# Heavy load transfer cart, 15 t

**Who needs it, and why**
- Plants that build large machines and steelwork. They move single heavy loads between halls that share neither rails nor a crane.
- Each cart is ordered by one customer, and about 30 are sold a year.
- Mid-priced: cost matters, but a stopped cart stops a hall.

**Load and size**
- Payload 15 t. All of it may bear on 600 x 600 mm in the middle of the deck.
- Flat deck of at least 4.0 x 1.8 m, no higher than 550 mm empty.
- At most 5.3 x 2.3 m over everything, to pass the hall doors.
- Under 4 t empty, so that a hall crane can lift it.

**Travel**
- 12 kW of drive power; at least 25 m/min laden.
- Moves forwards, sideways and slantwise, and turns on the spot, without tracks or floor guides.
- Starts laden on a 3° ramp of wet concrete.
- Takes bumps and hollows of 12 mm, empty or laden, and clears the floor by 40 mm.
- Two carts can carry a long load between them, with no cable from one to the other.

**Energy**
- 3 km laden on one charge; full again within 2.5 hours.
- Uses the site's chargers: 51.2 V nominal, 120 A, plug with pilot contacts.

**Safety and upkeep**
- People walk in the same halls. It stops for a person in its path, whichever way it travels, and meets ISO 3691-4.
- A dead cart can be towed clear without being lifted.
- Dust, puddles and splashing are normal.

**Maker**
- A small firm with a general fabrication and machine shop and its own painting. Regular suppliers offer castings, forgings, mouldings, springs, heat treatment, plating and electronics.

---

**1. Eighteen tonnes laden, three and a half empty**

I allow 3.5 t for the cart, so it weighs 18.5 t or 181 kN laden. With 3.5% rolling resistance, the 3° ramp asks 181 x (0.052 + 0.035) = 16 kN. The weight changes fivefold, yet the driven wheels must grip and steer in both states. That governs the running gear.

**2. Travelling any way without turning the load**

- A fixed driven axle cannot go sideways.
- Four Mecanum wheels can, but each would put 45 kN on one or two small rollers, on wet and gritty concrete.
- I choose two drive units, 2,900 mm apart, each with two wheels on a swivel, and four casters. Each cart of a pair can then keep its heading under a long load.

A speed difference between its wheels turns a unit, so there is no steering motor. On wet concrete at 0.25 grip, two wheels with 19 kN each give 4.75 kN x 0.66 m = 3.1 kN m. Rolling takes 2 x 0.035 x 19 kN x 0.33 m = 0.4 kN m and tread scrub 2 x 0.25 x 19 kN x 33 mm = 0.3 kN m, plus the ring's friction. Since the wheels reverse, ±90° covers every direction; the stops stand at ±135°. A bought slewing ring, 428 mm across, carries each unit. A pinion on its teeth drives an absolute encoder, and the wheel brakes hold the angle.

**3. Motors that are too long to stand in line**

Gearbox, motor, brake and encoder are 450 mm long, and the two wheels leave 530 mm between them. Two such sets cannot lie in line, so each lies beside its axle, the second turned half round, and drives by duplex 16B chain.

- Torque: 9.55 N m x 50 x 21/11 x 0.85 = 775 N m a wheel. The ramp asks 600 N m.
- Speed: 3,000 / 95.5 = 31.4 rpm on 300 mm tyres, or 29.6 m/min.
- Chain: 775 N m on an 85 mm radius pulls 9 kN; it breaks at 106 kN.
- Gearbox: 1,500 N m peak x 11/21 = 786 N m, of 1,040 allowed in starts and stops.
- Small sprocket: an outboard 6010 bearing relieves the gearbox shaft.
- Stub axle, 42CrMo4: 19 kN x 155 mm on 70 mm diameter gives 87 MPa; chain pull and bumps are still to be added. Each hub runs on two 30212 bearings.
- Brake: 16 N m x 95.5 / 0.15 m = 10 kN a wheel, so on wet concrete grip sets the limit.

**4. Grip when empty, strength when laden**

One spring rate for both states would have to rise from 9 to 35 kN in 21 mm, or 1.2 kN/mm. An empty unit would lose all its pressure in a hollow 8 mm deep. So there are two stages:

- Ten coils of 34 N/mm, preloaded 27 mm, press each empty unit down with 9.2 kN. In a 12 mm hollow 5.1 kN remain.
- A polyurethane spring, 80 x 125 mm, just touches when the cart is empty and adds 19 kN when it is laden.

With the wheel frames' own weight, the drive wheels then carry 76 kN, which pulls 19 kN on wet concrete. On the stop the coils see 610 MPa, of 820 allowed.

Four chromed posts in dry bushes guide each wheel frame. A 50 mm rocker pin between them lets the frame tilt ±3°, or 35 mm between the wheels, so both stay down.

**5. Casters that share the load**

Rigid casters would take the payload off the drive wheels, so the casters have the same two stages and carry 26 kN each laden. Twin wheels roll round each other as a caster swings, where one wide tread would scrub. Bronze sliders run in milled horns. A thrust bearing carries the load and a tapered bearing the tilt.

**6. A stiff deck with wheels swinging under it**

Deep girders along the whole length would foul the casters. The frame is therefore a grid of S355 box sections 120 mm high under 12 mm plate, with 200 mm belly girders only between the wheel groups.

- Patch of 600 mm: 147 kN over the 960 mm span gives 24 kN m. An inner hatch rib takes a third, 7.9 kN m on 46 cm³, or 172 MPa.
- Girder with belly: 48 kN m on 469 cm³, or 102 MPa.
- Girder alone, where the belly ends: 18.4 kN from the outer cross member x 520 mm = 9.6 kN m on 109 cm³, or 88 MPa.

Bolted hatches open the battery and unit bays from above. Their joints lie over beams.

**7. Power and leads through a turning joint**

The 51.2 V, 230 Ah battery feeds four 3 kW motors through a 315 A fuse, an isolator, two contactors and an 80 A fuse for each drive. A unit's ten motor leads rise through the ring's centre as one round bundle. They are free for 1.3 m, so full lock twists them 104° a metre, of 180° allowed. Trunk cables run inside the girders, clear of the casters. There are no hoses.

**8. People and breakdowns**

Each end has a laser scanner and a contact edge, and each corner a stop button. Each long side has a scanner too: without it, sideways and slantwise travel and tight turns would be held to 0.1 m/s and people left to the operator's attention. The two sit low on the skirts at opposite corners, clear of the control door, and stand out 100 mm from the deck, with nothing to shield them from a knock: guards for them aren't in the model yet. From a corner, a 3 m field would end 1.3 m short of the cart's far end; one of 5.5 m still reaches 3.3 m out there. At full speed the laden cart rolls 0.25 m in the 0.5 s that I allow for scanner, controller and brakes, and on wet concrete 0.12 m more to a stop, or 0.24 m down the 3° ramp. The fields for slants and turns are to be set and tested on the first cart. The sides have no contact edge. With a side's field muted, close to a wall, such travel is therefore allowed only up to 0.1 m/s, and only while an operator who sees that side holds a hold-to-run. That leaves people there to the operator's attention, a gap that stays open. The contact edges at the ends stop 109 mm short of the side scanners' faces, so a person beside an edge could be struck by a scanner. With an end's field muted, lengthwise travel at 0.1 m/s therefore needs the hold-to-run too, held by an operator who sees both side scanners. For towing, lugs sit behind the end covers, and a screwed pin locks each unit straight.

**Making, at 30 carts a year**

- Frame, wheel frames, cradles and forks: sawn box section, laser-cut plate and turned fork heads, welded. Patterns for castings would not pay. Seats and bores that must line up are cut after welding; fixing holes hold the large plates for milling.
- Skirts, trays and boxes: laser-cut S235, flat or folded, with clinch nuts where the sheet is too thin for a thread.
- Hubs, axles, pins, posts and sprockets: turned from C45 or 42CrMo4. Sprocket teeth are hardened and guide posts hard-chromed.
- Rocker bushes and sliders: phosphor bronze. Loom guide: turned acetal.
- Bought: motors, gearboxes, chains, rings, bearings, tyres, polyurethane springs, battery, switchgear and sensors. Coils are wound to order.

**Assembly and service**

1. Weld the frame, mill its seats, tap it and paint it.
2. Build each wheel frame with axles, wheels, geared motors and chains.
3. Set springs and loose posts, press the cradle over them, then bolt the posts, so that the bushes line them up.
4. Add turntable, ring and rocker pin. Raise the unit and screw it from above.
5. Fit casters, trays, control box and cables, then side panels, door and hatches.

Battery and ring screws are reached through the hatches, and the controls through a side door. A complete drive unit comes out only downwards, with the cart raised. The low deck brings that; the buyer has still to be asked whether a hall can wait for it.

**Check against the brief**

- 15 t on 600 x 600 mm: to be tested, with 16.5 t; hand sums reach 172 MPa of 355. Weld fatigue has yet to be worked out.
- Deck: met, 4.6 x 2.0 m for 4.0 x 1.8, 500 mm high of 550.
- Outside: met, 4,756 mm over the contact edges and 2,200 mm over the side scanners, of 5,300 and 2,300.
- Under 4 t: 3.5 t estimated, to be weighed. Four M24 threads take the crane.
- 12 kW: met, 4 x 3 kW.
- 25 m/min: met, 29.6 m/min lengthwise, sideways and slantwise; only 6 m/min sideways and slantwise with a side's field muted, and lengthwise with an end's: a miss to be put to the buyer.
- Wet 3° ramp: to be tested. An even ramp leaves 19 kN against 16; with one unit in a 12 mm hollow, grip falls to about 15 kN. A start there is missed, so the operating instructions must have the operator back the cart out and take the hollow with a run-up. Stiffer unit buffers, to load the drive wheels more, must be worked out before release.
- All directions: met, the units swing ±135° where ±90° is enough, on the spot too.
- 12 mm bumps and hollows: the travel suffices. Laden, 17 mm upwards is left; empty, units drop 20 mm and casters 15. Climbing a square edge from standstill on a wet floor is missed, since two casters alone ask 22 kN of 19; the stiffer buffers must be sized for this too. The same run-up is to be tested here lengthwise: at 0.4 m/s the laden cart holds 1.5 kJ, and lifting a unit's wheels and then two casters, 90 kN x 12 mm and the extra squeeze of their springs, takes about 1.3. Sideways, two casters take 0.8 kJ and, 0.6 m later, both units 1.1; in between, 13 kN of spare pull makes the loss good. Slantwise, no more load climbs at once than lengthwise. So the run-up is to be tested those ways too. With a side's or an end's field muted, 0.1 m/s holds only 0.1 kJ, and there the edge stays missed unless those buffers cure it.
- 40 mm clearance: met on a flat floor, 49 mm under the chain guards; with the wheels in a 12 mm hollow 37 mm are left, and the buyer must say whether 40 applies there.
- 3 km: to be tested. 6.3 kN x 3 km at 72% efficiency takes 7.3 of 11.8 kWh.
- Charging: 230 Ah / 120 A = 1.9 h leaves 0.6 h for the slower last part, which the battery's supplier must confirm. The 160 A socket has pilot contacts; its match with the site's plug is to be checked.
- Paired travel by radio: to be tested.
- Stopping for people: to be tested lengthwise, sideways, slantwise and in tight turns; missed with a side's field muted, and beside the contact edges with an end's field muted, where it relies on the operator. To close both gaps, the sides and the scanners' guards need contact edges, not drawn so far. ISO 3691-4 is still to be assessed.
- Towing, dust and splashing: to be tested.
- Price: not costed.

design.py (build123d, millimetres) builds the pieces and their assembly, and ends with product, the parts list, where each made piece names the folder of its shop programs. Its other words: bodies: what moves as one, the first standing still; joins: how the copies of a body hold; joints: a tree, each at 0 in the pose drawn; stops: copies that meet at the end of a range; couples: gears, screws, belts and cables; rolls: how it runs on the floor; springs: their two ends; cables: drawn only; order: each copy with the way it comes from, and how far; show: about six seconds of the product at work; along: threaded on before the wire is fixed; bends: pressed aside as the other moves; carries: the load of its use; yearly: how many are made in a year; spec: the ratings, loads, sizes and flows of such a product; drives: what moves each axis; tools: tool points with their payload. Part 1 of 6:

FILE: design.py
"""15 t trackless transfer cart: a welded deck on two sprung differential drive units and four sprung casters."""

import math

from build123d import *


# ---------------------------------------------------------------- Sizes
# Sizes and places are in the vehicle's own axes: X along the deck from front to rear, Y across it.
SETTLE = 21
TURN = Rot(Z=90)
POSE = Pos(0, 0, -SETTLE) * TURN

# Fits, on the diameter
PRESS, DRIVEN, SLIP, RUN, FREE_RUN = 0.04, 0.09, 0.04, 0.1, 0.2
PITCH = {3: 0.5, 4: 0.7, 5: 0.8, 6: 1, 8: 1.25, 10: 1.5, 12: 1.75, 16: 2, 20: 2.5, 24: 3}
CLEAR = {3: 3.4, 4: 4.5, 5: 5.5, 6: 6.6, 8: 9, 10: 11, 12: 13.5, 16: 17.5, 20: 22}
SINK = 2.24  # ISO 10642 head, in screw diameters
LEAD_IN = 1  # chamfer at the mouth of a milled bore
EDGE_BREAK = 0.25  # on the cut edges that a hand meets, where a piece is too large to tumble
NIPPLE, NIPPLE_DEPTH, GREASE_WAY, GREASE_PORT = (8, 1), 8, 7, 4  # DIN 71412 grease nipple and its drillings
PANEL_THREAD, PANEL_PITCH, PANEL_HOLE = 22, 1.5, 22.4  # buttons and latch, IEC 60947-5-1 size 22
CLINCH = {4: (5.4, 0.9, 7.9, 2), 5: (6.4, 0.9, 8.7, 2), 6: (8.7, 0.9, 11, 4), 10: (14, 3, 17.4, 6.7)}  # self-clinching nuts: hole, shank, body, height

# Deck and the band round it
LENGTH, WIDTH, HEIGHT, BEAM_H = 4600, 2000, 500, 120
DECK_T, BEAM_W, BEAM_T = 12, 80, 6
CORNER = 1.5  # outer radius of a box section, in walls
BEAM_TOP = HEIGHT - DECK_T
BEAM_Z, BEAM_LOW = BEAM_TOP - BEAM_H / 2, BEAM_TOP - BEAM_H
EDGE_Y, END_X = (WIDTH - BEAM_W) / 2, (LENGTH - BEAM_W) / 2
STOP_X, STOP_Z, STOP_ACCESS = 2100, 440, 36  # corner stop buttons
AERIAL_U, AERIAL_SCREW = 700, 60

# Beam grid
GIRDER_W, GIRDER_T, GIRDER_Y, GIRDER_L = 100, 8, 530, LENGTH - 2 * BEAM_W
BELLY_H, BELLY_L, BELLY_SLOPE = 200, 2300, 45
BELLY_Z, BELLY_LOW = BEAM_LOW - BELLY_H / 2, BEAM_LOW - BELLY_H
UNIT_X, BAY, VENT_D = 1450, 640, 6
CROSS_X = (UNIT_X - 1.5 * BAY, UNIT_X - BAY / 2, UNIT_X + BAY / 2)
CROSS_L, OUTRIGGER_L = 2 * GIRDER_Y - GIRDER_W, EDGE_Y - GIRDER_Y - (BEAM_W + GIRDER_W) / 2
OUTRIGGER_Y = GIRDER_Y + (GIRDER_W + OUTRIGGER_L) / 2
SEAT_Z, SEAT_T, SEAT_L, SEAT_W, SEAT_BORE = 410, 25, BAY - BEAM_W, 436, 200
LIFT_X, LIFT_Y, LIFT_THREAD, LIFT_SPIGOT = 1880, 660, 24, 50
LIFT_PROFILE = [(LIFT_THREAD / 2, -38), (35, -38, 1), (35, 0), (LIFT_SPIGOT / 2, 0), (LIFT_SPIGOT / 2, DECK_T, 1), (LIFT_THREAD / 2, DECK_T)]

# Towing
# With an end cover off, a drawbar or chain reaches two lugs on the end beam, or the tiller lug on the turntable, above the contact edge.
TOW_X, TOW_Y, TOW_Z, TOW_R, TOW_EYE, TOW_T, TOW_ROOT, TOW_TOP = 2240, 190, 245, 35, 26, 20, (2195, 2275), 468
TILLER_X, TILLER_Z, TILLER_R, TILLER_EYE, TILLER_T, TILLER_ROOT = 255, 300, 26, 20, 15, 70  # pulled here, the leading unit follows the tug
# A lock pin, screwed up through the turntable's arm into the cross member, holds a unit straight. It is parked in a tow lug.
LOCK_R, LOCK_HOLE, LOCK_THREAD, LOCK_RELIEF, LOCK_PARK_Z = BAY / 2, 21, (24, 2), (21, 4), 305
LOCK_HEAD, LOCK_GRIP, LOCK_NOSE, TOMMY_HOLE = (36, 20), 18, (20, 40), 8
LOCK_PROFILE = [(0, -LOCK_NOSE[1]), (LOCK_NOSE[0] / 2, -LOCK_NOSE[1], 3), (LOCK_NOSE[0] / 2, -LOCK_GRIP), (LOCK_THREAD[0] / 2, -LOCK_GRIP, 1.5), (LOCK_THREAD[0] / 2, 0),
                (LOCK_HEAD[0] / 2, 0, 1), (LOCK_HEAD[0] / 2, LOCK_HEAD[1], 1), (0, LOCK_HEAD[1])]

# Hatches
HATCH_W, HATCH_GAP, HATCH_SCREW_Y, HATCH_INSET, HATCH_EYES = 1070, 2, 515, 60, [(0, -400), (0, 400)]
BAY_HATCH_X = [s * (UNIT_X - k * BAY) for s in (-1, 1) for k in (0, 1)]
HATCH_SCREW_X = [x + k * (pitch / 2 - HATCH_INSET) for x, pitch in [(0, 2 * CROSS_X[0])] + [(x, BAY) for x in BAY_HATCH_X] for k in (-1, 0, 1)]
# Box ribs under the battery hatch and stringers under the others carry 15 t on 500 x 500, or a quarter of it on one foot.
RIB_W, RIB_H, RIB_T, RIB_L, RIB_X = 100, 60, 6, CROSS_L - 10, (-295, -95, 95, 295)
STRINGER_T, STRINGER_H, STRINGER_Y = 20, 100, 165

# Cable ways
WAY_D, LEAD_HOLE, WAY_Z = 36, 18, 215
WAY_X = {"trunk": -300, "coil": -200, "coax": -100, "motion": 0, "bus": 100, "return": 200, "feed": 300}
SENSOR_WAY_Y, LOOM_Z, ENCODER_PLUGS = 230, 460, (35, 50)
# A unit's ten motor leads rise as one round bundle on the swivel's axis, lie loose in a conduit and part in two slack loops.
# They are free for 1.3 m between their clamps, so full lock twists them 105 degrees a metre, of the 180 that they are made for.
LOOM_Y, LOOM_BEND, FIXED_BEND, LOOM_RING = 8, 72, 50, 11.4
LOOM_LAY = {"U": (9, LOOM_RING, 201), "V": (9, LOOM_RING, 249), "W": (9, LOOM_RING, 297), "encoder": (7, LOOM_RING, 339), "brake": (6, 3.1, 270)}  # diameter; radius and angle in the bundle
CONDUIT_D, CONDUIT_T, CONDUIT_L, CONDUIT_X, CONDUIT_Z, CONDUIT_HOLE, SEAT_NOTCH = 48.3, 2, 540, 640, 454, 48.5, (42, 90)
CLAMP_Y, CLAMP_Z, CLAMP_SIZE, CLAMP_BORE, CLAMP_SCREW, CLAMP_GRIP, STRINGER_CLAMP_X = 125, 319, (20, 64, 40), (32, 18), 23, 32, 750
DUCT_IN, DUCT_OUT, DUCT_Z, DUCT_RISE = 2000, 300, 404, 25  # the long cables pass the wheels inside the girders
MOUTH_R, MOUTH_DROP, MOUTH_TOP, MOUTH_RIM, MOUTH_SCREWS = 20, 51, 11, 146, [(0, -110), (0, 110)]
MOUTH_LIP = LOOM_BEND - MOUTH_R
MOUTH_PROFILE = [(MOUTH_R, -MOUTH_DROP, 3), (50, -MOUTH_DROP, 1), (50, -8), (SEAT_BORE / 2 - 0.5, -8, 1), (SEAT_BORE / 2 - 0.5, 0), (120, 0), (120, MOUTH_TOP - 3),
                 (MOUTH_RIM, MOUTH_TOP - 3), (MOUTH_RIM, MOUTH_TOP, 1.5), (MOUTH_R, MOUTH_TOP)]
JUNCTION_X, JUNCTION_SCREW, JUNCTION_PITCH = 2254, 140, 28

SKIRT_IN, PANEL_T, END_T, SEAM = 13, 3, 4, 2
SKIRT_LOW, SKIRT_TOP = 130, BEAM_LOW - SEAM  # floor clearance
SKIRT_Z, SKIRT_H, SCREW_RISE, SCREW_INSET = (SKIRT_LOW + SKIRT_TOP) / 2, SKIRT_TOP - SKIRT_LOW, 104, 13
SKIRT_Y, FACE_X = WIDTH / 2 - SKIRT_IN, LENGTH / 2 - SKIRT_IN + END_T
SEAM_X = (410, 1130, 1770, 2140)
POST_W, POST_D, POST_T = 60, 40, 6
LEDGE_D, LEDGE_H, LEDGE_T, LEDGE_OUT, LEDGE_Z = 70, 40, 5, 43, 138
LEDGE_TOP = LEDGE_Z + LEDGE_H / 2
RAIL_L, RAIL_T, RAIL_SCREWS, RAIL_LEAD_HOLE = 1950, 7, [300 * k for k in range(-3, 4)], 12
RAIL_SECTION = [(-10, 0), (10, 0), (10, 3), (10.8, 3), (10.8, 5), (9.5, RAIL_T), (-9.5, RAIL_T), (-10.8, 5), (-10.8, 3), (-10, 3)]
RAIL_CHANNEL, RAIL_FLOOR, RAIL_HOLE = 14, 4, 6  # the screws' heads lie in a channel, over holes wide enough for 1 mm of error in their pitch
BUMPER_H, BUMPER_OUT, BUMPER_NOSE, EDGE_TAIL = 36, 44, 7, 15
COVER_W, COVER_H, COVER_Z, COVER_SCREW, COVER_LAP = 650, 200, 261, (312, 88), (35, 24)
SCANNER_W, SCANNER_H, SCANNER_D, SCANNER_Z = 110, 78, 27, 321
SCANNER_BACK, SCANNER_FRONT, SCANNER_HEAD = 6, 34, (29, 26)  # the head's radius and height; it stays 28 behind the contact edge's nose
SCANNER_FIX, SCANNER_PLUG, CHEEK_SCREWS, CHEEK_OUT, PLUG_HOLE = (28, 18), -9, [19 * (k - 1.5) for k in range(4)], 15, 16
# One scanner on each long side, at opposite corners: width, height and depth, then the head's radius and height
SIDE_SCANNER, SIDE_HEAD, SIDE_SCANNER_FIX, SIDE_SCANNER_X, SIDE_SCANNER_Z = (112, 136, 110), (50, 45), (40, 50), (SEAM_X[2] + SEAM_X[3]) / 2, 218
LAMP_U, LAMP_Z, LAMP_SIZE, LAMP_SCREW = 905, 260, (46, 152, 20), 55
ARCH_X, ARCH_Z, ARCH_W, ARCH_H = 1945, 245, 110, 90
GRILLE_SIZE, GRILLE_Z, GRILLE_HOLE, GRILLE_PITCH, SOUNDER_SCREW = (150, 130, 5), 288, 6, 12, (65, 40)

# Charging recess
CHARGE_U, CHARGE_Z, CHARGE_FRAME, CHARGE_OPENING, CHARGE_DEPTH, CHARGE_SCREW = -665, 258, (300, 192), (230, 124), 90, (135, 81)
POCKET_T, SOCKET_AT, SOCKET_SCREW, SOCKET_POLE = 2, (-45, -26), 38, 14
SOCKET_PILOT = (10, 21)  # hole and height of the pilot contacts

# Control door and console
DOOR_Z, HINGE_RISE, HINGE_OUT, HINGE_SCREW = 238, 76, 6, (17, 13)
LATCH_X = 360
LATCH_SQUARE, LATCH_BODY, LATCH_GRIP, CAM_T, CAM_REACH, CAM_W, BUFFER_X, BUFFER = 8, 18.5, 16, 4, 39, 20, 391, (16, 8)
PENDANT_AT, PENDANT_D = (LATCH_X, 196), 16
CONSOLE_X, CONSOLE_FRAME, CONSOLE_OPENING, CONSOLE_DEPTH, CONSOLE_SCREW = -125, (340, 146), (304, 112), 32, (162, 66)
CONSOLE_GASKET, CONSOLE_CUTOUT = (3, 2), [size + 2 * POCKET_T + 2 for size in CONSOLE_OPENING]  # the gasket as cut and as squeezed
DOOR_RIB, DOOR_RIB_L, DOOR_RIB_RISE, STILE_X = (4, 25), 700, 94, 320  # with these flats behind it, the door squeezes its seal by a quarter to a third all round
DOOR_STILE_L = 2 * DOOR_RIB_RISE - DOOR_RIB[0]
SCREEN_U, SCREEN_WINDOW, SCREEN_SCREW = -52, (156, 88), (84, 36)
SCREEN_PLUGS = [(-60, 0), (70, 30), (70, -38)]
BUTTON_AT = {"stop": (66, 24), "key": (66, -27), "start": (118, 24), "reset": (118, -27)}

# Wheels: ISO 355 bearings 30212 and 32008 (bore, outside, width, cup width)
WHEEL_D, WHEEL_W, RIM_D, TRACK = 300, 130, 250, 660
AXLE_Z, WHEEL_IN = WHEEL_D / 2, (TRACK - WHEEL_W) / 2
HUB_BEARING, PIVOT_BEARING = (60, 110, 23.75, 19), (40, 68, 19, 14.5)
JOURNAL_R, CUP_R, HUB_BEARING_T = HUB_BEARING[0] / 2, HUB_BEARING[1] / 2, HUB_BEARING[2]
CUP_SEAT, SHOULDER_R, SEAL_LAND = CUP_R - PRESS / 2, 49, 70
CONE_AT, HUB_FACE = (10, 105), 115
LEAD_R, LEAD_W = RIM_D / 2 - 1.5, 20  # leads the tyre on, and is the chuck's land
HUB_PROFILE = [(CUP_SEAT, 0, 1), (LEAD_R, 0, 1), (LEAD_R, LEAD_W), (RIM_D / 2, LEAD_W, 1), (RIM_D / 2, WHEEL_W, 1), (110, WHEEL_W), (105, HUB_FACE), (CUP_SEAT, HUB_FACE, 1),
               (CUP_SEAT, CONE_AT[1] - HUB_BEARING_T), (SHOULDER_R, CONE_AT[1] - HUB_BEARING_T), (SHOULDER_R, CONE_AT[0] + HUB_BEARING_T), (CUP_SEAT, CONE_AT[0] + HUB_BEARING_T)]
CAP_CIRCLE, CAP_T, HUB_SCREWS = 130, 8, 6
CAP_PROFILE = [(43, -4, 0.5), (CUP_R - RUN / 2, -4, 0.5), (CUP_R - RUN / 2, 0), (75, 0), (75, CAP_T, 1), (50, CAP_T), (50, 17, 2), (0, 17), (0, 11), (43, 11)]
AXLE_THREAD, AXLE_PITCH, NUT_T = 55, 2, 12

# Wheel frame
PLATE_T, FRAME_IN, FRAME_HALF, FRAME_LOW, FRAME_NOSE, SIDE_H, WALL_T, WALL_H = 25, 150, 185, 60, 373, 196, 15, 85
FRAME_OUT, FRAME_TOP, FLOOR_TOP, SIDE_MIDDLE = FRAME_IN + PLATE_T, AXLE_Z + SIDE_H / 2, FRAME_LOW + PLATE_T, (FRAME_HALF - FRAME_NOSE) / 2
STUB_CIRCLE, STUB_FLANGE_R, STUB_FLANGE_T, STUB_SCREWS = 94, 59, 18, 6
STUB_CONES = [WHEEL_IN + z - FRAME_IN for z in CONE_AT]
STUB_PROFILE = [(0, -STUB_FLANGE_T), (STUB_FLANGE_R, -STUB_FLANGE_T, 1), (STUB_FLANGE_R, 0), ((SEAL_LAND - SLIP) / 2, 0), ((SEAL_LAND - SLIP) / 2, STUB_CONES[0], 1),
                (JOURNAL_R - SLIP / 4, STUB_CONES[0]), (JOURNAL_R - SLIP / 4, STUB_CONES[1] - 2, 1), (AXLE_THREAD / 2, STUB_CONES[1] - 2), (AXLE_THREAD / 2, STUB_CONES[1] + 17, 1.5), (0, STUB_CONES[1] + 17)]
AXLE_RELIEF = (52, 4)  # diameter, width

# Chain drive: ISO 606 16B-2
# It pulls 9 kN at rated torque and 18 kN at peak or under the brake, and breaks at 106 kN.
# The connecting link goes in from outside, and its fastener runs clear of the gearbox's bolts; it and the pins' ends are not drawn
CHAIN_PITCH, ROLLER_D, ROW_PITCH, TOOTH_W, CHAIN_Y = 25.4, 15.88, 31.88, 15.8, 225
LINK_H, LINK_FACES = 21, (7.4, 24.5, 28.7, 31.8)  # plates: the middle ones' outside, then inner and outer links
BIG_TEETH, SMALL_TEETH, GEARBOX_RATIO = 21, 11, 50
BIG_WRAP, SMALL_WRAP, FREE_LINKS = 6, 2, 11  # links in half of the chain
BIG_R, SMALL_R = (CHAIN_PITCH / 2 / math.sin(math.pi / z) for z in (BIG_TEETH, SMALL_TEETH))
BIG_LEAVE, SMALL_LEAVE = 2 * math.pi * BIG_WRAP / BIG_TEETH, 2 * math.pi * SMALL_WRAP / SMALL_TEETH
CENTRES = math.sqrt((FREE_LINKS * CHAIN_PITCH) ** 2 - (BIG_R * math.sin(BIG_LEAVE) - SMALL_R * math.sin(SMALL_LEAVE)) ** 2) - BIG_R * math.cos(BIG_LEAVE) - SMALL_R * math.cos(SMALL_LEAVE)
TOOTH_SEAT, BIG_TIP, SMALL_TIP, BIG_GROOVE, SMALL_GROOVE = 8.06, 91, 51, 72.5, 31  # radii
ROWS, ROW_GAP = (ROW_PITCH + TOOTH_W) / 2, (ROW_PITCH - TOOTH_W) / 2
SPROCKET_SCREWS, SPROCKET_CIRCLE, SPROCKET_SEAT, SPIGOT_H, HUB_SEAL = 12, 128, WHEEL_IN - CHAIN_Y, 5, (SEAL_LAND, 90, 10)
SEAL_FLOOR = SPROCKET_SEAT + SPIGOT_H - HUB_SEAL[2]
BIG_PROFILE = [(39, -ROWS, 1), (BIG_TIP, -ROWS, 1), (BIG_TIP, ROWS, 1), (BIG_GROOVE, ROWS), (BIG_GROOVE, SPROCKET_SEAT), (CUP_R - RUN / 2, SPROCKET_SEAT),
               (CUP_R - RUN / 2, SPROCKET_SEAT + SPIGOT_H, 0.5), (HUB_SEAL[1] / 2 - PRESS / 2, SPROCKET_SEAT + SPIGOT_H, 1), (HUB_SEAL[1] / 2 - PRESS / 2, SEAL_FLOOR), (39, SEAL_FLOOR)]
OUTPUT_D, OUTPUT_COLLAR, OUTPUT_END, SPLINES, SPLINE_BORE = 40, 15, 97, 18, 36  # DIN 5480 spline 40 x 2 x 18
SPLINE_MODULE, SPLINE_ANGLE, SPLINE_SHIFT, SPLINE_ROOT = 2, 30, 0.9, 35.2
# A 6010 on the far side of the small sprocket takes two thirds of the chain's pull off the gearbox.
# Its turning inner ring is pressed on the journal (m6); its outer ring floats in the plate (H7), since the gearbox locates the shaft.
OUTBOARD, BEARING_PLATE, BLOCK_SIZE, BLOCK_RISE, BLOCK_SCREW = (50, 80, 16), (104, 188, 15), (80, 20, 87), 82, 22
OUTBOARD_AT = FRAME_OUT + BLOCK_SIZE[2] - CHAIN_Y
SMALL_BACK, SMALL_FRONT, SMALL_JOURNAL = FRAME_IN + OUTPUT_COLLAR - CHAIN_Y, OUTBOARD_AT + OUTBOARD[2] - 0.5, OUTBOARD[0] + PRESS / 2
SMALL_PROFILE = [(SPLINE_BORE / 2, SMALL_BACK, 2.5), (SMALL_GROOVE, SMALL_BACK, 1), (SMALL_GROOVE, -ROWS), (SMALL_TIP, -ROWS, 1), (SMALL_TIP, ROWS, 1), (29, ROWS), (29, OUTBOARD_AT, 0.5),
                 (SMALL_JOURNAL / 2, OUTBOARD_AT), (SMALL_JOURNAL / 2, SMALL_FRONT, 1), (SPLINE_BORE / 2, SMALL_FRONT, 1)]
END_WASHER_D, END_WASHER_T, END_SPIGOT, END_RECESS = 56, 13, 20, 20  # clamps inner ring and sprocket against the gearbox's collar
END_WASHER_PROFILE = [(CLEAR[12] / 2, -END_SPIGOT), ((SPLINE_BORE - FREE_RUN) / 2, -END_SPIGOT, 1), ((SPLINE_BORE - FREE_RUN) / 2, 0), (END_WASHER_D / 2, 0, 0.5),
                      (END_WASHER_D / 2, END_WASHER_T, 1), (END_RECESS / 2, END_WASHER_T, 0.5), (END_RECESS / 2, 0), (CLEAR[12] / 2, 0)]
GEARBOX_PILOT, GEARBOX_CIRCLE, GEARBOX_D, GEARBOX_L = 130, 165, 138, 170  # 142 frame
TENSION, SLACKEN, JACK_Y, JACK_HEAD = 16, 2, 84, 7.5  # the jack bolt pushes the gearbox along its slots, which take up 3% of chain wear
SLOT_X = SLACKEN - TENSION / 2 - CENTRES
MOTOR_PILOT, MOTOR_CIRCLE, MOTOR_SHAFT, MOTOR_FLANGE, MOTOR_L, BRAKE_L, MOTOR_PLUG = 110, 145, 22, 14, 210, 45, (150, 85)  # 130 frame
GUARD_T, GUARD_H, GUARD_OUT, GUARD_NOSE, GUARD_RIM, GUARD_END, GUARD_GAP, NOSE_GAP, GUARD_RELIEF = 2, 201, 296, -351, -127, -40, 6, 10, 1
GUARD_Z, HOOD_X, HOOD_OUT, GUARD_SCREW_X, HOOD_SCREW_X = FRAME_TOP + GUARD_T - GUARD_H / 2, 102, WHEEL_IN - 3, (-330, -100), (-20, 30)

# Suspension and rocker
# The springing has two stages. Long soft coils carry the empty cart; polyurethane springs, which then just touch, carry most of the load.
# Ten coils of 34 N/mm, 27 mm short of their free length, press each empty unit down with 9.2 kN, and still with 2.4 kN in a hollow 20 mm deep.
# Laden, they give 16 kN and the unit's buffer 19: the drive wheels then carry 41% of cart and load, and 17 mm of travel are left.
# All coils are preset, with ground ends; on the stop they see 610 MPa at most, where EN 13906 allows 820.
BUMP, DROOP, ROCK, SWIVEL = 38, 20, 3, 135
SPRING_D, SPRING_WIRE, SPRING_COILS, SPRING_EMPTY, SPRING_FREE, SPRING_POCKET, POCKET_DRAIN = 53, 7.5, 10, 144, 171, (55, 16), 10
# ISO 10069 polyurethane springs (outside, bore), each on its guide pin (diameter, thread, its length), which keeps it in place as the wheels droop
ELASTOMER_FREE, ELASTOMER_PIN_L, UNIT_BUFFER, BUFFER_PIN = 125, 80, (80, 21), (20, 16, 25)
SPRING_FITTED = SPRING_EMPTY - SETTLE
SPRING_AT = [(x, 56 * k) for x in (-132, 132) for k in range(-2, 3)]
SPRING_Z = FLOOR_TOP - SPRING_POCKET[1]
CRADLE_Z = SPRING_Z + SPRING_EMPTY - SPRING_POCKET[1]
CRADLE_TOP, CRADLE_SIZE, CRADLE_NOTCH = CRADLE_Z + PLATE_T, (332, 292), (132, 18)
BUFFER_POCKET = (96, FLOOR_TOP + ELASTOMER_FREE - CRADLE_Z)
GUIDE_AT = [(x, y) for x in (-48, 48) for y in (-82, 82)]
# Each post runs in two dry bushes 116 apart, in a steel sleeve that is screwed to the cradle by its flange.
# ISO 3547: the seats are 44 H7, in which the bushes close to 40.00 to 40.09. The posts are ground to 39.92 and chromed to 39.96, which is f7.
GUIDE_D, GUIDE_SEAT, GUIDE_CAP, GUIDE_THREADS, GUIDE_BUSH, WIPER = 40, (40.2, 12), (54, 8), (32, 24), (40, 44, 20), (40, 47, 4)
SLEEVE_D, SLEEVE_BORE, SLEEVE_FLANGE, SLEEVE_CIRCLE, SLEEVE_LOW, SLEEVE_TOP = 56, 42, (92, 10), 76, FLOOR_TOP + BUMP - CRADLE_Z, 70
GUIDE_TOP, BUSH_SEAT_R, BUSH_DEPTH = CRADLE_Z + SLEEVE_TOP + DROOP - FLOOR_TOP, GUIDE_BUSH[1] / 2, WIPER[2] + GUIDE_BUSH[2]
CHROME = 0.02
GUIDE_GROUND = GUIDE_D - SLIP - 2 * CHROME
GUIDE_PROFILE = [(0, -GUIDE_SEAT[1]), (GUIDE_GROUND / 2, -GUIDE_SEAT[1], 1), (GUIDE_GROUND / 2, GUIDE_TOP, 1.5), (0, GUIDE_TOP)]
SLEEVE_PROFILE = [(WIPER[1] / 2, SLEEVE_LOW, 0.5), (SLEEVE_D / 2, SLEEVE_LOW, 0.5), (SLEEVE_D / 2, -SLEEVE_FLANGE[1]), (SLEEVE_FLANGE[0] / 2, -SLEEVE_FLANGE[1], 1), (SLEEVE_FLANGE[0] / 2, 0),
                  ((SLEEVE_D - SLIP) / 2, 0), ((SLEEVE_D - SLIP) / 2, SLEEVE_TOP, 1), (WIPER[1] / 2, SLEEVE_TOP, 0.5), (WIPER[1] / 2, SLEEVE_TOP - WIPER[2]),
                  (BUSH_SEAT_R, SLEEVE_TOP - WIPER[2], 0.5), (BUSH_SEAT_R, SLEEVE_TOP - BUSH_DEPTH), (SLEEVE_BORE / 2, SLEEVE_TOP - BUSH_DEPTH), (SLEEVE_BORE / 2, SLEEVE_LOW + BUSH_DEPTH),
                  (BUSH_SEAT_R, SLEEVE_LOW + BUSH_DEPTH), (BUSH_SEAT_R, SLEEVE_LOW + WIPER[2], 0.5), (WIPER[1] / 2, SLEEVE_LOW + WIPER[2])]
PIN_D, PIN_Z, LUG_R, LUG_X, LUG_TOP_W, PIN_BUSH_D, THRUST_T, END_PLAY = 50, 283, 48, 120, 130, 60, 4, 1
CRADLE_LUG_X, EAR, PIN_PORT = LUG_X - THRUST_T - END_PLAY, (90, 115), 105
PIN_BUSH_PROFILE = [(PIN_D / 2, 1 - PLATE_T, 0.5), ((PIN_BUSH_D + DRIVEN) / 2, 1 - PLATE_T, 1), ((PIN_BUSH_D + DRIVEN) / 2, 0), (36, 0), (36, THRUST_T, 0.5), (PIN_D / 2, THRUST_T, 1)]
KEEPER_SIZE, KEEPER_SEAT, KEEPER_SCREW, KEEPER_SLOT = (100, 26, 8), 17, (35, 30), 8.4
PIN_PROFILE = [(0, -LUG_X - PLATE_T - 2), ((PIN_D - FREE_RUN) / 2, -LUG_X - PLATE_T - 2, 2), ((PIN_D - FREE_RUN) / 2, LUG_X + PLATE_T + 18, 2), (0, LUG_X + PLATE_T + 18)]

# Swivel
MODULE, RING_TEETH, PINION_TEETH, BACKLASH = 4, 105, 21, 0.3
RING_H, RING_STEP, RING_BORE, RING_SPLIT, RING_SCREWS, INNER_CIRCLE, OUTER_CIRCLE, RING_PILOT, SEAT_PILOT = 55, 10, 230, 320, 16, 268, 368, 2, 5
RING_Z = SEAT_Z + SEAT_PILOT - RING_H
DOWEL, DOWEL_SUNK, DOWEL_HOLE, DOWEL_ANGLE = (10, 30), 15, 10.5, 180 / RING_SCREWS  # clocks the inner ring's threads to the seat
TABLE_D, TABLE_T, TABLE_BORE, ARM_R, ARM_W = 430, 20, 180, 355, 60
TABLE_Z = RING_Z + RING_PILOT - TABLE_T
STOP_R, STOP_D, STOP_L, STOP_THREAD, SWITCH_R, SWITCH_ANGLE, SWITCH_THREAD = 240, 44, 62, 30, 280, 136, (12, 1)
STOP_ANGLE = SWIVEL + math.degrees(math.asin((ARM_W + STOP_D) / 2 / STOP_R))
STOP_PROFILE = [(0, 0), (STOP_D / 2, 0, 1), (STOP_D / 2, STOP_L, 0.5), (0, STOP_L)]
PINION_Y, PINION_Z, PINION_W, PINION_HUB, ENCODER_SHAFT = MODULE * (RING_TEETH + PINION_TEETH) / 2, 387, 15, (30, 12), 10
PINION_PROFILE = [(ENCODER_SHAFT / 2, -PINION_HUB[1], 0.5), (PINION_HUB[0] / 2, -PINION_HUB[1], 0.5), (PINION_HUB[0] / 2, 0), (MODULE * (PINION_TEETH / 2 + 1), 0),
                  (MODULE * (PINION_TEETH / 2 + 1), PINION_W), (ENCODER_SHAFT / 2, PINION_W, 0.5)]
BRACKET_T, BRACKET_SCREW, BRACKET_CLEAR = 6, (115, 203), 218
ENCODER_PILOT, ENCODER_NOSE, ENCODER_REACH, ENCODER_CIRCLE = 36, 10, 30, 48  # size 58 clamping flange

# Casters
CASTER_Y, CASTER_Z, TRAIL, CASTER_PLATE, CASTER_PLATE_T, CASTER_BOLT = 725, 445, 80, 250, 20, 100
CASTER_PAD = (260, 35, 3)  # width, corner, depth: the four pads are milled to one level in the welded frame
THRUST_BEARING, THRUST_SINK, THRUST_GROOVE, SHAFT_WASHER_D = (150, 190, 31), 3, 194, 188  # 51130
THRUST_Z = CASTER_Z - CASTER_PLATE_T + THRUST_SINK - THRUST_BEARING[2]
# A V-ring above and an end cap below seal the swivel; a nipple in the caster plate feeds the room between its bearings.
FORK_Z, FORK_R, FORK_H, PIVOT_Z, V_RING, SWIVEL_CAP, SWIVEL_PORT = 342, 120, 80, 366, (210, 223, 8), (72, 7), (66, 9)
V_RING_AT, THRUST_AT, CUP_AT = CASTER_Z - CASTER_PLATE_T - V_RING[2] - FORK_Z, THRUST_Z - FORK_Z, PIVOT_Z + PIVOT_BEARING[2] - FORK_Z
FORK_PROFILE = [(SWIVEL_CAP[0] / 2, 0, 1), (FORK_R, 0, 1), (FORK_R, V_RING_AT, 2), (V_RING[0] / 2, V_RING_AT), (V_RING[0] / 2, FORK_H, 0.5), (97, FORK_H), (97, THRUST_AT + 9),
                ((THRUST_BEARING[1] + RUN) / 2, THRUST_AT + 9, 0.5), ((THRUST_BEARING[1] + RUN) / 2, THRUST_AT), (30, THRUST_AT), (30, CUP_AT), ((PIVOT_BEARING[1] - PRESS) / 2, CUP_AT),
                ((PIVOT_BEARING[1] - PRESS) / 2, CUP_AT - 17, 0.5), (35, CUP_AT - 17), (35, SWIVEL_CAP[1]), (SWIVEL_CAP[0] / 2, SWIVEL_CAP[1])]
KINGPIN_HEAD, KINGPIN_D, KINGPIN_THREAD, KINGPIN_PITCH, KINGPIN_RELIEF = 70, 50, 35, 1.5, (32.6, 3)
KINGPIN_SEAT = PIVOT_Z + 2 - CASTER_Z
KINGPIN_PROFILE = [(0, KINGPIN_SEAT - 17), (KINGPIN_THREAD / 2, KINGPIN_SEAT - 17, 1.5), (KINGPIN_THREAD / 2, KINGPIN_SEAT), ((PIVOT_BEARING[0] - SLIP / 2) / 2, KINGPIN_SEAT, 0.5),
                   ((PIVOT_BEARING[0] - SLIP / 2) / 2, KINGPIN_SEAT + 19), ((KINGPIN_D + DRIVEN) / 2, KINGPIN_SEAT + 19, 1), ((KINGPIN_D + DRIVEN) / 2, 0), ((KINGPIN_HEAD - RUN) / 2, 0), ((KINGPIN_HEAD - RUN) / 2, 10, 1), (0, 10)]
# Twin wheels, each on two 6212, roll round each other as the caster swings.
TWIN_W, TWIN_IN, TWIN_LEAD, TWIN_BEARING, SPACER_T = 65, 2, 15, (60, 110, 22), 8
TWIN_PITCH = TWIN_BEARING[2] + SPACER_T
TWIN_OUT, TWIN_FACE, TWIN_RIB = TWIN_IN + TWIN_W, 2 * TWIN_PITCH - SPACER_T / 2, (TWIN_PITCH - SPACER_T / 2, TWIN_PITCH + SPACER_T / 2)
CASTER_HUB_PROFILE = [(CUP_SEAT, TWIN_IN, 1), (LEAD_R, TWIN_IN, 1), (LEAD_R, TWIN_IN + TWIN_LEAD), (RIM_D / 2, TWIN_IN + TWIN_LEAD, 1), (RIM_D / 2, TWIN_OUT, 1), (115, TWIN_OUT), (110, TWIN_FACE),
                      (CUP_SEAT, TWIN_FACE, 1), (CUP_SEAT, TWIN_RIB[1]), (SHOULDER_R, TWIN_RIB[1]), (SHOULDER_R, TWIN_RIB[0]), (CUP_SEAT, TWIN_RIB[0])]
# A bronze slider runs between the milled horns of each fork leg, with 2 mm of float to either side.
LEG_IN, LEG_T, LEG_ROOT, HORNS_W, HORN_PLAY, HORN_RELIEF, CASTER_BUMP, CASTER_DROOP = 74, 25, 110, 156, 0.8, 8, 38, 15
LEG_OUT, STAY_W, STAY_T, STAY_SCREW, STAY_THREAD = LEG_IN + LEG_T, 28, 8, 62, 20
SLIDER_IN, SLIDER_L, SLIDER_W, SLIDER_FLANGE, AXLE_BOX_W, AXLE_BOX_H = TWIN_FACE + SPACER_T, 38, 84, (100, 8), 110, 80
AXLE_BOX_IN = SLIDER_IN + SLIDER_L
AXLE_BOX_OUT, HORN_FOOT, HORN_CROWN = AXLE_BOX_IN + AXLE_BOX_W, -AXLE_BOX_H / 2 - CASTER_DROOP, AXLE_BOX_H / 2 + CASTER_BUMP
CASTER_BUFFER, BUFFER_NOTCH, BUFFER_SQUEEZE = (30, 30, 8, 16), 42, 9
BUFFER_SEAT = HORN_CROWN + CASTER_BUFFER[1] - BUFFER_SQUEEZE
# Each axle box stands under a coil of 31 N/mm, 27 mm short of its free length when the cart is empty, round a polyurethane spring.
# A caster carries 2 kN empty and 26 kN laden.
OUTER_COIL, INNER_SPRING, SPRING_PIN = (104, 10, 4), (63, 17), (16, 12, 18)  # the coil's outside, wire and working turns
COIL_EMPTY, COIL_FREE, COIL_POCKET, COIL_CAP_T, COIL_DRAIN_R = ELASTOMER_FREE, 152, (107, 6), 25, 41
COIL_Y, COIL_Z, COIL_FITTED = AXLE_BOX_IN + AXLE_BOX_W / 2, AXLE_Z + AXLE_BOX_H / 2 - COIL_POCKET[1], COIL_EMPTY - SETTLE
COIL_CAP_Z = COIL_Z + COIL_EMPTY - COIL_POCKET[1]
CASTER_AXLE_PROFILE = [(0, -AXLE_BOX_OUT - 8), (37, -AXLE_BOX_OUT - 8, 1), (37, -AXLE_BOX_OUT), (JOURNAL_R - SLIP / 2, -AXLE_BOX_OUT), (JOURNAL_R - SLIP / 2, AXLE_BOX_OUT - 2, 1),
                       (AXLE_THREAD / 2, AXLE_BOX_OUT - 2), (AXLE_THREAD / 2, AXLE_BOX_OUT + 17, 1.5), (0, AXLE_BOX_OUT + 17)]
SPACER_PROFILE = [(JOURNAL_R + RUN / 2, 0, 0.5), (36, 0, 0.5), (36, SPACER_T, 0.5), (JOURNAL_R + RUN / 2, SPACER_T, 0.5)]

# Holes by which the large plates are screwed down for milling
FIXING_D = 6.6
FIXING = {"Unit seat": (250, 190), "Caster seat": (250, 110), "Floor plate": (80, 138), "Cradle plate": (92, 132), "Side plate": (80, 65), "Turntable": (88, 88), "Caster plate": (112, 60),
          "Bearing plate": (40, 48), "Fork leg": (60, 50, (0, 100))}

# Trays and control box
TRAY_T, TRAY_W, TRAY_LIP = 5, 2 * GIRDER_Y + 80, 38
BATTERY_TRAY_L, BATTERY_TRAY_SCREWS, DRIVE_TRAY_L, DRIVE_TRAY_SCREWS, DRIVE_X, DRIVE_Y = 900, (-380, 0, 380), 380, (-130, 130), 760, 70
BOX_T, BOX_W, BOX_LOW, BOX_TOP, BOX_SCREW_X, BOX_SCREW_Z = 2, 808, 135, 365, 352, (200, 330)
RIM_T, RIM_OPENING, RIM_X, GASKET, GASKET_GAP = 4, (750, 198), 7, (10, 8), 5.6  # the box's front frame, and the seal on which the door shuts
BOX_BACK, BOX_FRONT, LATCH_POST_X = -GIRDER_Y - GIRDER_W / 2, GASKET_GAP + RIM_T - SKIRT_Y, SEAM_X[0] + 2 * SCREW_INSET
BOX_D = BOX_BACK - BOX_T - BOX_FRONT
DRAIN_D, DRAIN_L, DRAIN_AT = 16, 10, [(-382, -900), (382, -660)]
MOUNT_SIZE, MOUNT_Y, MOUNT_SCREW, MOUNT_PILLAR = (720, 300), -785, (340, 130), (7.1, 12)
BOX_FLOOR = BOX_LOW + BOX_T + MOUNT_PILLAR[1]
LOOP_X, LOOP_Y, LOOP_LOW, LOOP_PITCH, CLIP_Y, CLIP_Z, CLIP_RISE = -333, -880, 175, 6, -840, 275, 4.5  # the door's leads
BOARD_SIZE, BOARD_AT, BOARD_SCREW, BOARD_HOLE, STANDOFF_D, STANDOFF_H = (100, 160, 1.6), (60, -740), (44, 74), 3.2, 4.2, 10
BOARD_PLUG = {"front bus": (40, 50), "rear bus": (40, 18), "battery": (40, -14), "supply": (40, -46), "radio": (-40, 50), "safety": (-40, 18), "lamps": (-40, -14), "console": (-40, -46)}
FOOT_T = 4
LOOM_DROP, LOOM_FAN = 70, 3  # where a motor's leads come down on its drive, and how far they fan out
# Bought electrics: body (length, width, height), feet (x, y, screw)
CASES = {"Battery": ((640, 420, 250), (345, 150, 10)), "Fuse holder": ((110, 60, 80), (40, 39, 5)), "Contactor": ((66, 60, 76), (20, 39, 5)),
         "Fuse block": ((80, 80, 74), (28, 49, 5)), "Distribution block": ((80, 80, 74), (28, 49, 5)), "Precharge unit": ((80, 40, 36), (48, 10, 5)), "Servo drive": ((200, 110, 56), (110, 40, 5)),
         "Safety controller": ((170, 110, 110), (77, 63, 4)), "Radio": ((60, 110, 100), (22, 63, 4)), "Isolator": ((140, 70, 110), (78, 22, 4)), "Converter": ((160, 70, 40), (88, 22, 4)),
         "Release unit": ((100, 44, 70), (58, 12, 4))}
ON_TRAY = {"Battery": [(0, 170, 0)], "Fuse holder": [(150, -150, 0)], "Contactor": [(70, -360, 0), (-70, -360, 0)], "Fuse block": [(-240, -360, 0)],
           "Distribution block": [(-250, -200, 90)], "Precharge unit": [(0, -260, 0)]}
IN_BOX = {"Safety controller": (-250, -730), "Radio": (-100, -730), "Isolator": (250, -760), "Converter": (230, -880), "Release unit": (-110, -832)}
UP, DOWN, EAST, WEST, NORTH, SOUTH = (0, 0, 1), (0, 0, -1), (1, 0, 0), (-1, 0, 0), (0, 1, 0), (0, -1, 0)
TRAY_WAY, BOX_WAY = WAY_Z - BELLY_LOW, WAY_Z - BOX_FLOOR
MOTION_INPUTS = [f"{end} {signal}" for end in ("front", "rear") for signal in ("near speed", "far speed", "angle")]
# Their plugs and terminals: tip, direction, diameter
PORTS = {"Battery": {"plus": ((0, -230, TRAY_WAY), SOUTH, 32), "minus": ((-250, -230, TRAY_WAY), SOUTH, 32), "data": ((100, -225, 130), SOUTH, 15),
                     "charge": ((-DUCT_OUT, 222, TRAY_WAY), NORTH, 36), "pilot": ((-DUCT_OUT, 222, TRAY_WAY + 32), NORTH, 14)},
         "Fuse holder": {"in": ((-70, 0, TRAY_WAY), WEST, 30), "out": ((70, 0, TRAY_WAY), EAST, 30)},
         "Contactor": {"in": ((50, 0, TRAY_WAY), EAST, 30), "out": ((-50, 0, TRAY_WAY), WEST, 30), "coil": ((0, -16, 84), UP, 10), "tap": ((0, 16, 84), UP, 8)},
         **{block: {"in": ((55, 0, TRAY_WAY), EAST, 30), "tap": ((0, 0, 84), UP, 8), **{k: ((x, y, 84), UP, 15) for k, (x, y) in enumerate(((16, 16), (16, -16), (-16, -16), (-16, 16)))}}
            for block in ("Fuse block", "Distribution block")},
         "Precharge unit": {"in": ((25, 0, 44), UP, 8), "out": ((-25, 0, 44), UP, 8), "coil": ((0, 0, 44), UP, 10)},
         "Servo drive": {"plus": ((-85, 0, 68), UP, 16), "minus": ((-65, 0, 68), UP, 16), "bus in": ((-35, -25, 68), UP, 14), "bus out": ((-35, 25, 68), UP, 14),
                         "limit": ((-5, 0, 68), UP, 12), "angle": ((15, 30, 68), UP, 14), "stop in": ((35, -30, 68), UP, 12), "stop out": ((15, -30, 68), UP, 12),
                         "release in": ((-18, -40, 68), UP, 10), "release out": ((-18, 40, 68), UP, 10), "speed": ((-52, -38, 68), UP, 12),
                         **{core: (tuple(Vector(LOOM_DROP + LOOM_FAN * LOOM_Y, 0, 68) + Vector(*polar(LOOM_FAN * r, 90 - angle))), UP, 15) for core, (_, r, angle) in LOOM_LAY.items()}},
         "Safety controller": {"front": ((-58, 70, BOX_WAY), NORTH, 14), "rear": ((-42, 70, BOX_WAY), NORTH, 14), "coils": ((50, 70, BOX_WAY), NORTH, 26),
                               "supply": ((60, -40, 120), UP, 12), "board": ((60, 8, 120), UP, 12), "lamps": ((60, -24, 120), UP, 12), "radio": ((60, 24, 120), UP, 12),
                               "outside supply": ((43, -44, 120), UP, 12), "release": ((8, -44, 120), UP, 12),
                               **{name: ((25, y, 120), UP, 12) for name, y in zip(MOTION_INPUTS, (40, 24, 8, -40, -24, -8))},
                               **{name: ((-10, 16 * k - 40, 120), UP, 12) for k, name in enumerate(("stop", "key", "reset", "pendant"))}},
         "Radio": {"left": ((-6, 70, BOX_WAY), NORTH, 9), "right": ((6, 70, BOX_WAY), NORTH, 9), "data": ((0, 40, 110), UP, 12), "stop": ((0, 24, 110), UP, 12)},
         "Release unit": {"front": ((-42, 30, BOX_WAY - 8), NORTH, 8), "rear": ((-32, 30, BOX_WAY - 8), NORTH, 8), "inlet": ((-25, -34, 28), SOUTH, 24), "key": ((25, -38, 28), SOUTH, 28),
                          "supply": ((-20, 0, 80), UP, 12), "relays": ((-36, 0, 80), UP, 12)},
         "Isolator": {"in": ((50, 50, BOX_WAY), NORTH, 30), "out": ((-50, 50, BOX_WAY), NORTH, 30), "tap": ((40, 0, 118), UP, 8)},
         "Converter": {"plus": ((60, 0, 50), UP, 8), "minus": ((-70, 20, 50), UP, 8), "board": ((-50, 0, 50), UP, 10), "safety": ((-30, -15, 50), UP, 10)}}


# ---------------------------------------------------------------- Helpers

BASE = (Align.CENTER, Align.CENTER, Align.MIN)
HANG = (Align.CENTER, Align.CENTER, Align.MAX)


def stand(at, z=UP, x=None):
    return Location(Plane(origin=at, z_dir=z, x_dir=x))


def polar(r, degrees):
    return r * math.cos(math.radians(degrees)), r * math.sin(math.radians(degrees))


def circle_of(count, d, start=0):
    return [polar(d / 2, start + 360 * k / count) for k in range(count)]


def corners(x, y, about=(0, 0)):
    return [(about[0] + a * x, about[1] + b * y) for a in (-1, 1) for b in (-1, 1)]


def columns(x, rise, about=(0, 0)):
    return [(about[0] + a * x, about[1] + k * rise) for a in (-1, 1) for k in (-1, 0, 1)]


def console_screws(about=(0, 0)):
    return columns(*CONSOLE_SCREW, about) + [(about[0], about[1] + s * CONSOLE_SCREW[1]) for s in (-1, 1)]


def feet(name, x=0, y=0, turn=0):
    a, b, _ = CASES[name][1]
    return corners(*((b, a) if turn else (a, b)), (x, y))


def chamfered(profile):
    """The corners of a half section (radius, height), each with the chamfer that a third number gives it."""
    out = []
    for before, here, after in zip(profile[-1:] + profile[:-1], profile, profile[1:] + profile[:1]):
        if len(here) == 2:
            out.append(here)
        else:
            out += [tuple(a + (b - a) * here[2] / math.dist(here[:2], other[:2]) for a, b in zip(here[:2], other[:2])) for other in (before, after)]
    return out


def half_section(profile):
    with BuildSketch(Plane.XZ) as section:
        with BuildLine():
            Polyline(*chamfered(profile), close=True)
        make_face()
    return section.sketch


def box_section(w, h, wall):
    with BuildSketch(Plane.YZ) as section:
        RectangleRounded(w, h, CORNER * wall)
        RectangleRounded(w - 2 * wall, h - 2 * wall, (CORNER - 1) * wall, mode=Mode.SUBTRACT)
    return section.sketch


def channel(width, depth, t, across, legs):
    """Section of a sheet folded to a U, inside radius t; the outer face of its web passes through the origin."""
    with BuildSketch(Plane(origin=(0, 0, 0), x_dir=across, z_dir=Vector(across).cross(Vector(legs)))) as section:
        with Locations((0, depth)):
            RectangleRounded(width, 2 * depth, 2 * t)
            RectangleRounded(width - 2 * t, 2 * depth - 2 * t, t, mode=Mode.SUBTRACT)
        with Locations((0, depth / 2)):
            Rectangle(2 * width, depth, mode=Mode.INTERSECT)
    return section.sketch


def eye_outline(r, left, right):
    """A lug: a round end of radius r about the origin, with tangents up to the two ends of its root."""
    touch = [polar(r, math.degrees(math.atan2(y, x) + way * math.acos(r / math.hypot(x, y)))) for (x, y), way in ((left, 1), (right, -1))]
    with BuildSketch() as outline:
        with BuildLine():
            Polyline(touch[1], right, left, touch[0])
            ThreePointArc(touch[0], (0, -r), touch[1])
        make_face()
    return outline.sketch


def gear_outline(teeth):
    """Involute teeth, 20 degrees, one centred on +X."""
    pitch = MODULE * teeth / 2
    base, tip, root = pitch * math.cos(math.radians(20)), pitch + MODULE, pitch - 1.25 * MODULE
    involute = lambda r: math.tan(a := math.acos(min(base / r, 1))) - a
    half = lambda r: math.degrees((math.pi * MODULE / 2 - BACKLASH) / 2 / pitch + involute(pitch) - involute(r))
    start = max(base, root + 0.4 * MODULE)
    radii = [start + (tip - start) * (k / 5) ** 1.5 for k in range(6)]
    root_fillet = [(start, half(start))] + [(root + rise * MODULE, half(start) + math.degrees(out * MODULE / root)) for rise, out in ((0.2, 0.09), (0, 0.33))]
    with BuildSketch() as tooth:
        with BuildLine():
            for way in (-1, 1):
                Spline(*[polar(r, way * half(r)) for r in radii])
                ThreePointArc(*[polar(r, way * angle) for r, angle in root_fillet])
            ThreePointArc(polar(tip, -half(tip)), (tip, 0), polar(tip, half(tip)))
            Polyline(polar(root, root_fillet[-1][1]), (root - MODULE, 0), polar(root, -root_fillet[-1][1]))
        make_face()
    with BuildSketch() as outline:
        Circle(root)
        with PolarLocations(0, teeth):
            add(tooth.sketch)
    return outline.sketch

def tooth_gap(teeth, pitch_r, reach):
    """One gap of a chain sprocket, about +X and out to reach: roller seat and two flanks, midway between the least and the largest gap of ISO 606."""
    seating, flank = 130 - 90 / teeth, ROLLER_D * (0.12 * (teeth + 2) + 0.008 * (teeth ** 2 + 180)) / 2
    outward = Vector(*polar(1, 180 - seating / 2))
    centre = Vector(pitch_r, 0) + outward * (TOOTH_SEAT + flank)
    swing = lambda degrees: centre - (outward * flank).rotate(Axis.Z, degrees)
    to_axis = math.degrees(math.acos((centre.length ** 2 + flank ** 2 - reach ** 2) / (2 * centre.length * flank)))
    turn = to_axis - centre.get_angle(outward)
    upper = [(p.X, p.Y) for p in (swing(0), swing(turn / 2), swing(turn))]
    return [(x, -y) for x, y in reversed(upper)] + [(pitch_r - TOOTH_SEAT, 0)] + upper


def gap_outline(teeth, pitch_r, tip_r):
    points = tooth_gap(teeth, pitch_r, tip_r + 1)
    with BuildSketch() as outline:
        with BuildLine():
            for k in (0, 2, 4):
                ThreePointArc(*points[k:k + 3])
            Polyline(points[-1], (tip_r + 2, 0), points[0])
        make_face()
    return outline.sketch


def holes(d, places, depth=None):
    with Locations(*places):
        Hole(d / 2, depth)


def break_edges(cut):
    """Chamfers those of these edges that lie in a flat plate's two faces."""
    chamfer(cut.filter_by(Plane.XY), EDGE_BREAK)


def break_folded_edges(part, t):
    """The same on a folded sheet of that thickness: all its edges but the bend lines and those that run through it."""
    bend_lines = part.faces().filter_by(GeomType.CYLINDER).edges().filter_by(GeomType.LINE)
    chamfer([edge for edge in part.edges() if edge not in bend_lines and not math.isclose(edge.length, t)], EDGE_BREAK)


def blind_threads(d, places, depth):
    holes(d, places, depth)
    holes(d - PITCH[d], places, depth + 3 * PITCH[d])


def countersunk(d, places):
    with Locations(*places):
        CounterSinkHole(CLEAR[d] / 2, SINK * d / 2, counter_sink_angle=90)


def led_in(d, points, z, depth=None, way=UP):
    """Bores with a lead-in chamfer, from a face at that height that looks that way."""
    with Locations(*[stand((*p, z), way) for p in points]):
        Hole(d / 2, depth)
        Cone(d / 2 - LEAD_IN, d / 2 + LEAD_IN, 2 * LEAD_IN, align=HANG, mode=Mode.SUBTRACT)


def grease_way(mouth, depth):
    holes(NIPPLE[0], [mouth], NIPPLE_DEPTH)
    holes(GREASE_WAY, [mouth], depth)
    with Locations(mouth * Pos(0, 0, -depth)):
        Cone(0, GREASE_WAY / 2, 0.3 * GREASE_WAY, align=HANG, mode=Mode.SUBTRACT)


def spline_flanks(tip_r, wider, steps=2):
    """Points on each involute flank of the DIN 5480 spline, in order round it; the shaft's teeth, or the hub's spaces, are so much wider than the standard's."""
    pitch, angle, root = SPLINE_MODULE * SPLINES / 2, math.radians(SPLINE_ANGLE), SPLINE_ROOT / 2
    width = math.pi * SPLINE_MODULE / 2 + 2 * SPLINE_SHIFT * math.tan(angle) + wider
    involute = lambda r: math.tan(a := math.acos(pitch * math.cos(angle) / r)) - a
    half = lambda r: math.degrees(width / 2 / pitch + involute(pitch) - involute(r))
    radii = [root + (tip_r - root) * k / steps for k in range(steps + 1)]
    return [[polar(r, 360 * k / SPLINES + way * half(r)) for r in radii[::-way]] for k in range(SPLINES) for way in (-1, 1)]


def spline_outline(tip_r, wider):
    flanks = spline_flanks(tip_r, wider)
    with BuildSketch() as outline:
        with BuildLine():
            for flank, after in zip(flanks, flanks[1:] + flanks[:1]):
                ThreePointArc(*flank)
                Line(flank[-1], after[0])
        make_face()
    return outline.sketch


def barrel(d, z0, z1, at=(0, 0), mode=Mode.ADD):
    with Locations((*at, min(z0, z1))):
        Cylinder(d / 2, abs(z1 - z0), align=BASE, mode=mode)


def relief(size, shoulder, way):
    """The groove in which a thread runs out beside its shoulder."""
    (d, width), r = size, size[0] / 2 + 10
    return half_section([(d / 2, shoulder), (r, shoulder), (r, shoulder + way * width), (d / 2, shoulder + way * width)])


def rounded_block(length, width, r, z0, z1):
    with BuildSketch(Plane.XY.offset(z0)) as outline:
        RectangleRounded(length, width, r)
    return outline.sketch, z1 - z0


def hex_socket(across, top, depth):
    with BuildSketch(Plane.XY.offset(top - depth)) as outline:
        RegularPolygon(across / 2, 6, major_radius=False)
    return outline.sketch, depth


# ---------------------------------------------------------------- Frame


def make_deck_plate():
    with BuildPart() as part:
        with BuildSketch():
            RectangleRounded(LENGTH, WIDTH, 5)
            RectangleRounded(2 * CROSS_X[2] + HATCH_GAP, HATCH_W + 2 * HATCH_GAP, 6, mode=Mode.SUBTRACT)
        extrude(amount=DECK_T)
        holes(LIFT_SPIGOT + 0.5, corners(LIFT_X, LIFT_Y))
        break_edges(part.edges())
    return part.part


def hatch(pitch):
    with BuildPart() as part:
        extrude(*rounded_block(pitch - HATCH_GAP, HATCH_W, 5, 0, DECK_T))
        break_edges(part.edges())
        countersunk(8, [(x, y, DECK_T) for y, x in columns(HATCH_SCREW_Y, pitch / 2 - HATCH_INSET)])
        holes(12, HATCH_EYES)  # for lifting eyes
    return part.part


def make_battery_hatch():
    return hatch(2 * CROSS_X[0])


def make_bay_hatch():
    return hatch(BAY)


def make_hatch_rib():
    with BuildPart() as part:
        extrude(box_section(RIB_W, RIB_H, RIB_T), RIB_L / 2, both=True)
    return part.part


def make_stringer():
    with BuildPart() as part:
        Box(SEAT_L, STRINGER_T, STRINGER_H)
        holes(5, [stand((STRINGER_CLAMP_X - UNIT_X + BAY, 0, CONDUIT_Z - BEAM_TOP + STRINGER_H / 2 + s * CLAMP_SCREW), NORTH) for s in (-1, 1)])
    return part.part


def make_seat_rib():
    with BuildPart() as part:
        Box(SEAT_L, BEAM_TOP - SEAT_Z - SEAT_T, STRINGER_T, align=(Align.CENTER, Align.MIN, Align.MIN))
    return part.part


def mitres(length):
    """The plan of a perimeter beam, whose outer face is toward +Y."""
    with BuildSketch() as plan:
        Polygon((BEAM_W - length / 2, -BEAM_W), (length / 2 - BEAM_W, -BEAM_W), (length / 2 + BEAM_W, BEAM_W), (-length / 2 - BEAM_W, BEAM_W), align=None)
    return plan.sketch


def make_edge_beam():
    with BuildPart() as part:
        extrude(box_section(BEAM_W, BEAM_H, BEAM_T), LENGTH / 2, both=True)
        extrude(mitres(2 * END_X), BEAM_H, both=True, mode=Mode.INTERSECT)
        for d, way in ((PANEL_HOLE, 1), (STOP_ACCESS, -1)):
            holes(d, [stand((x, way * BEAM_W / 2, STOP_Z - BEAM_Z), NORTH) for x in (-STOP_X, STOP_X)], 2 * BEAM_T)
    return part.part
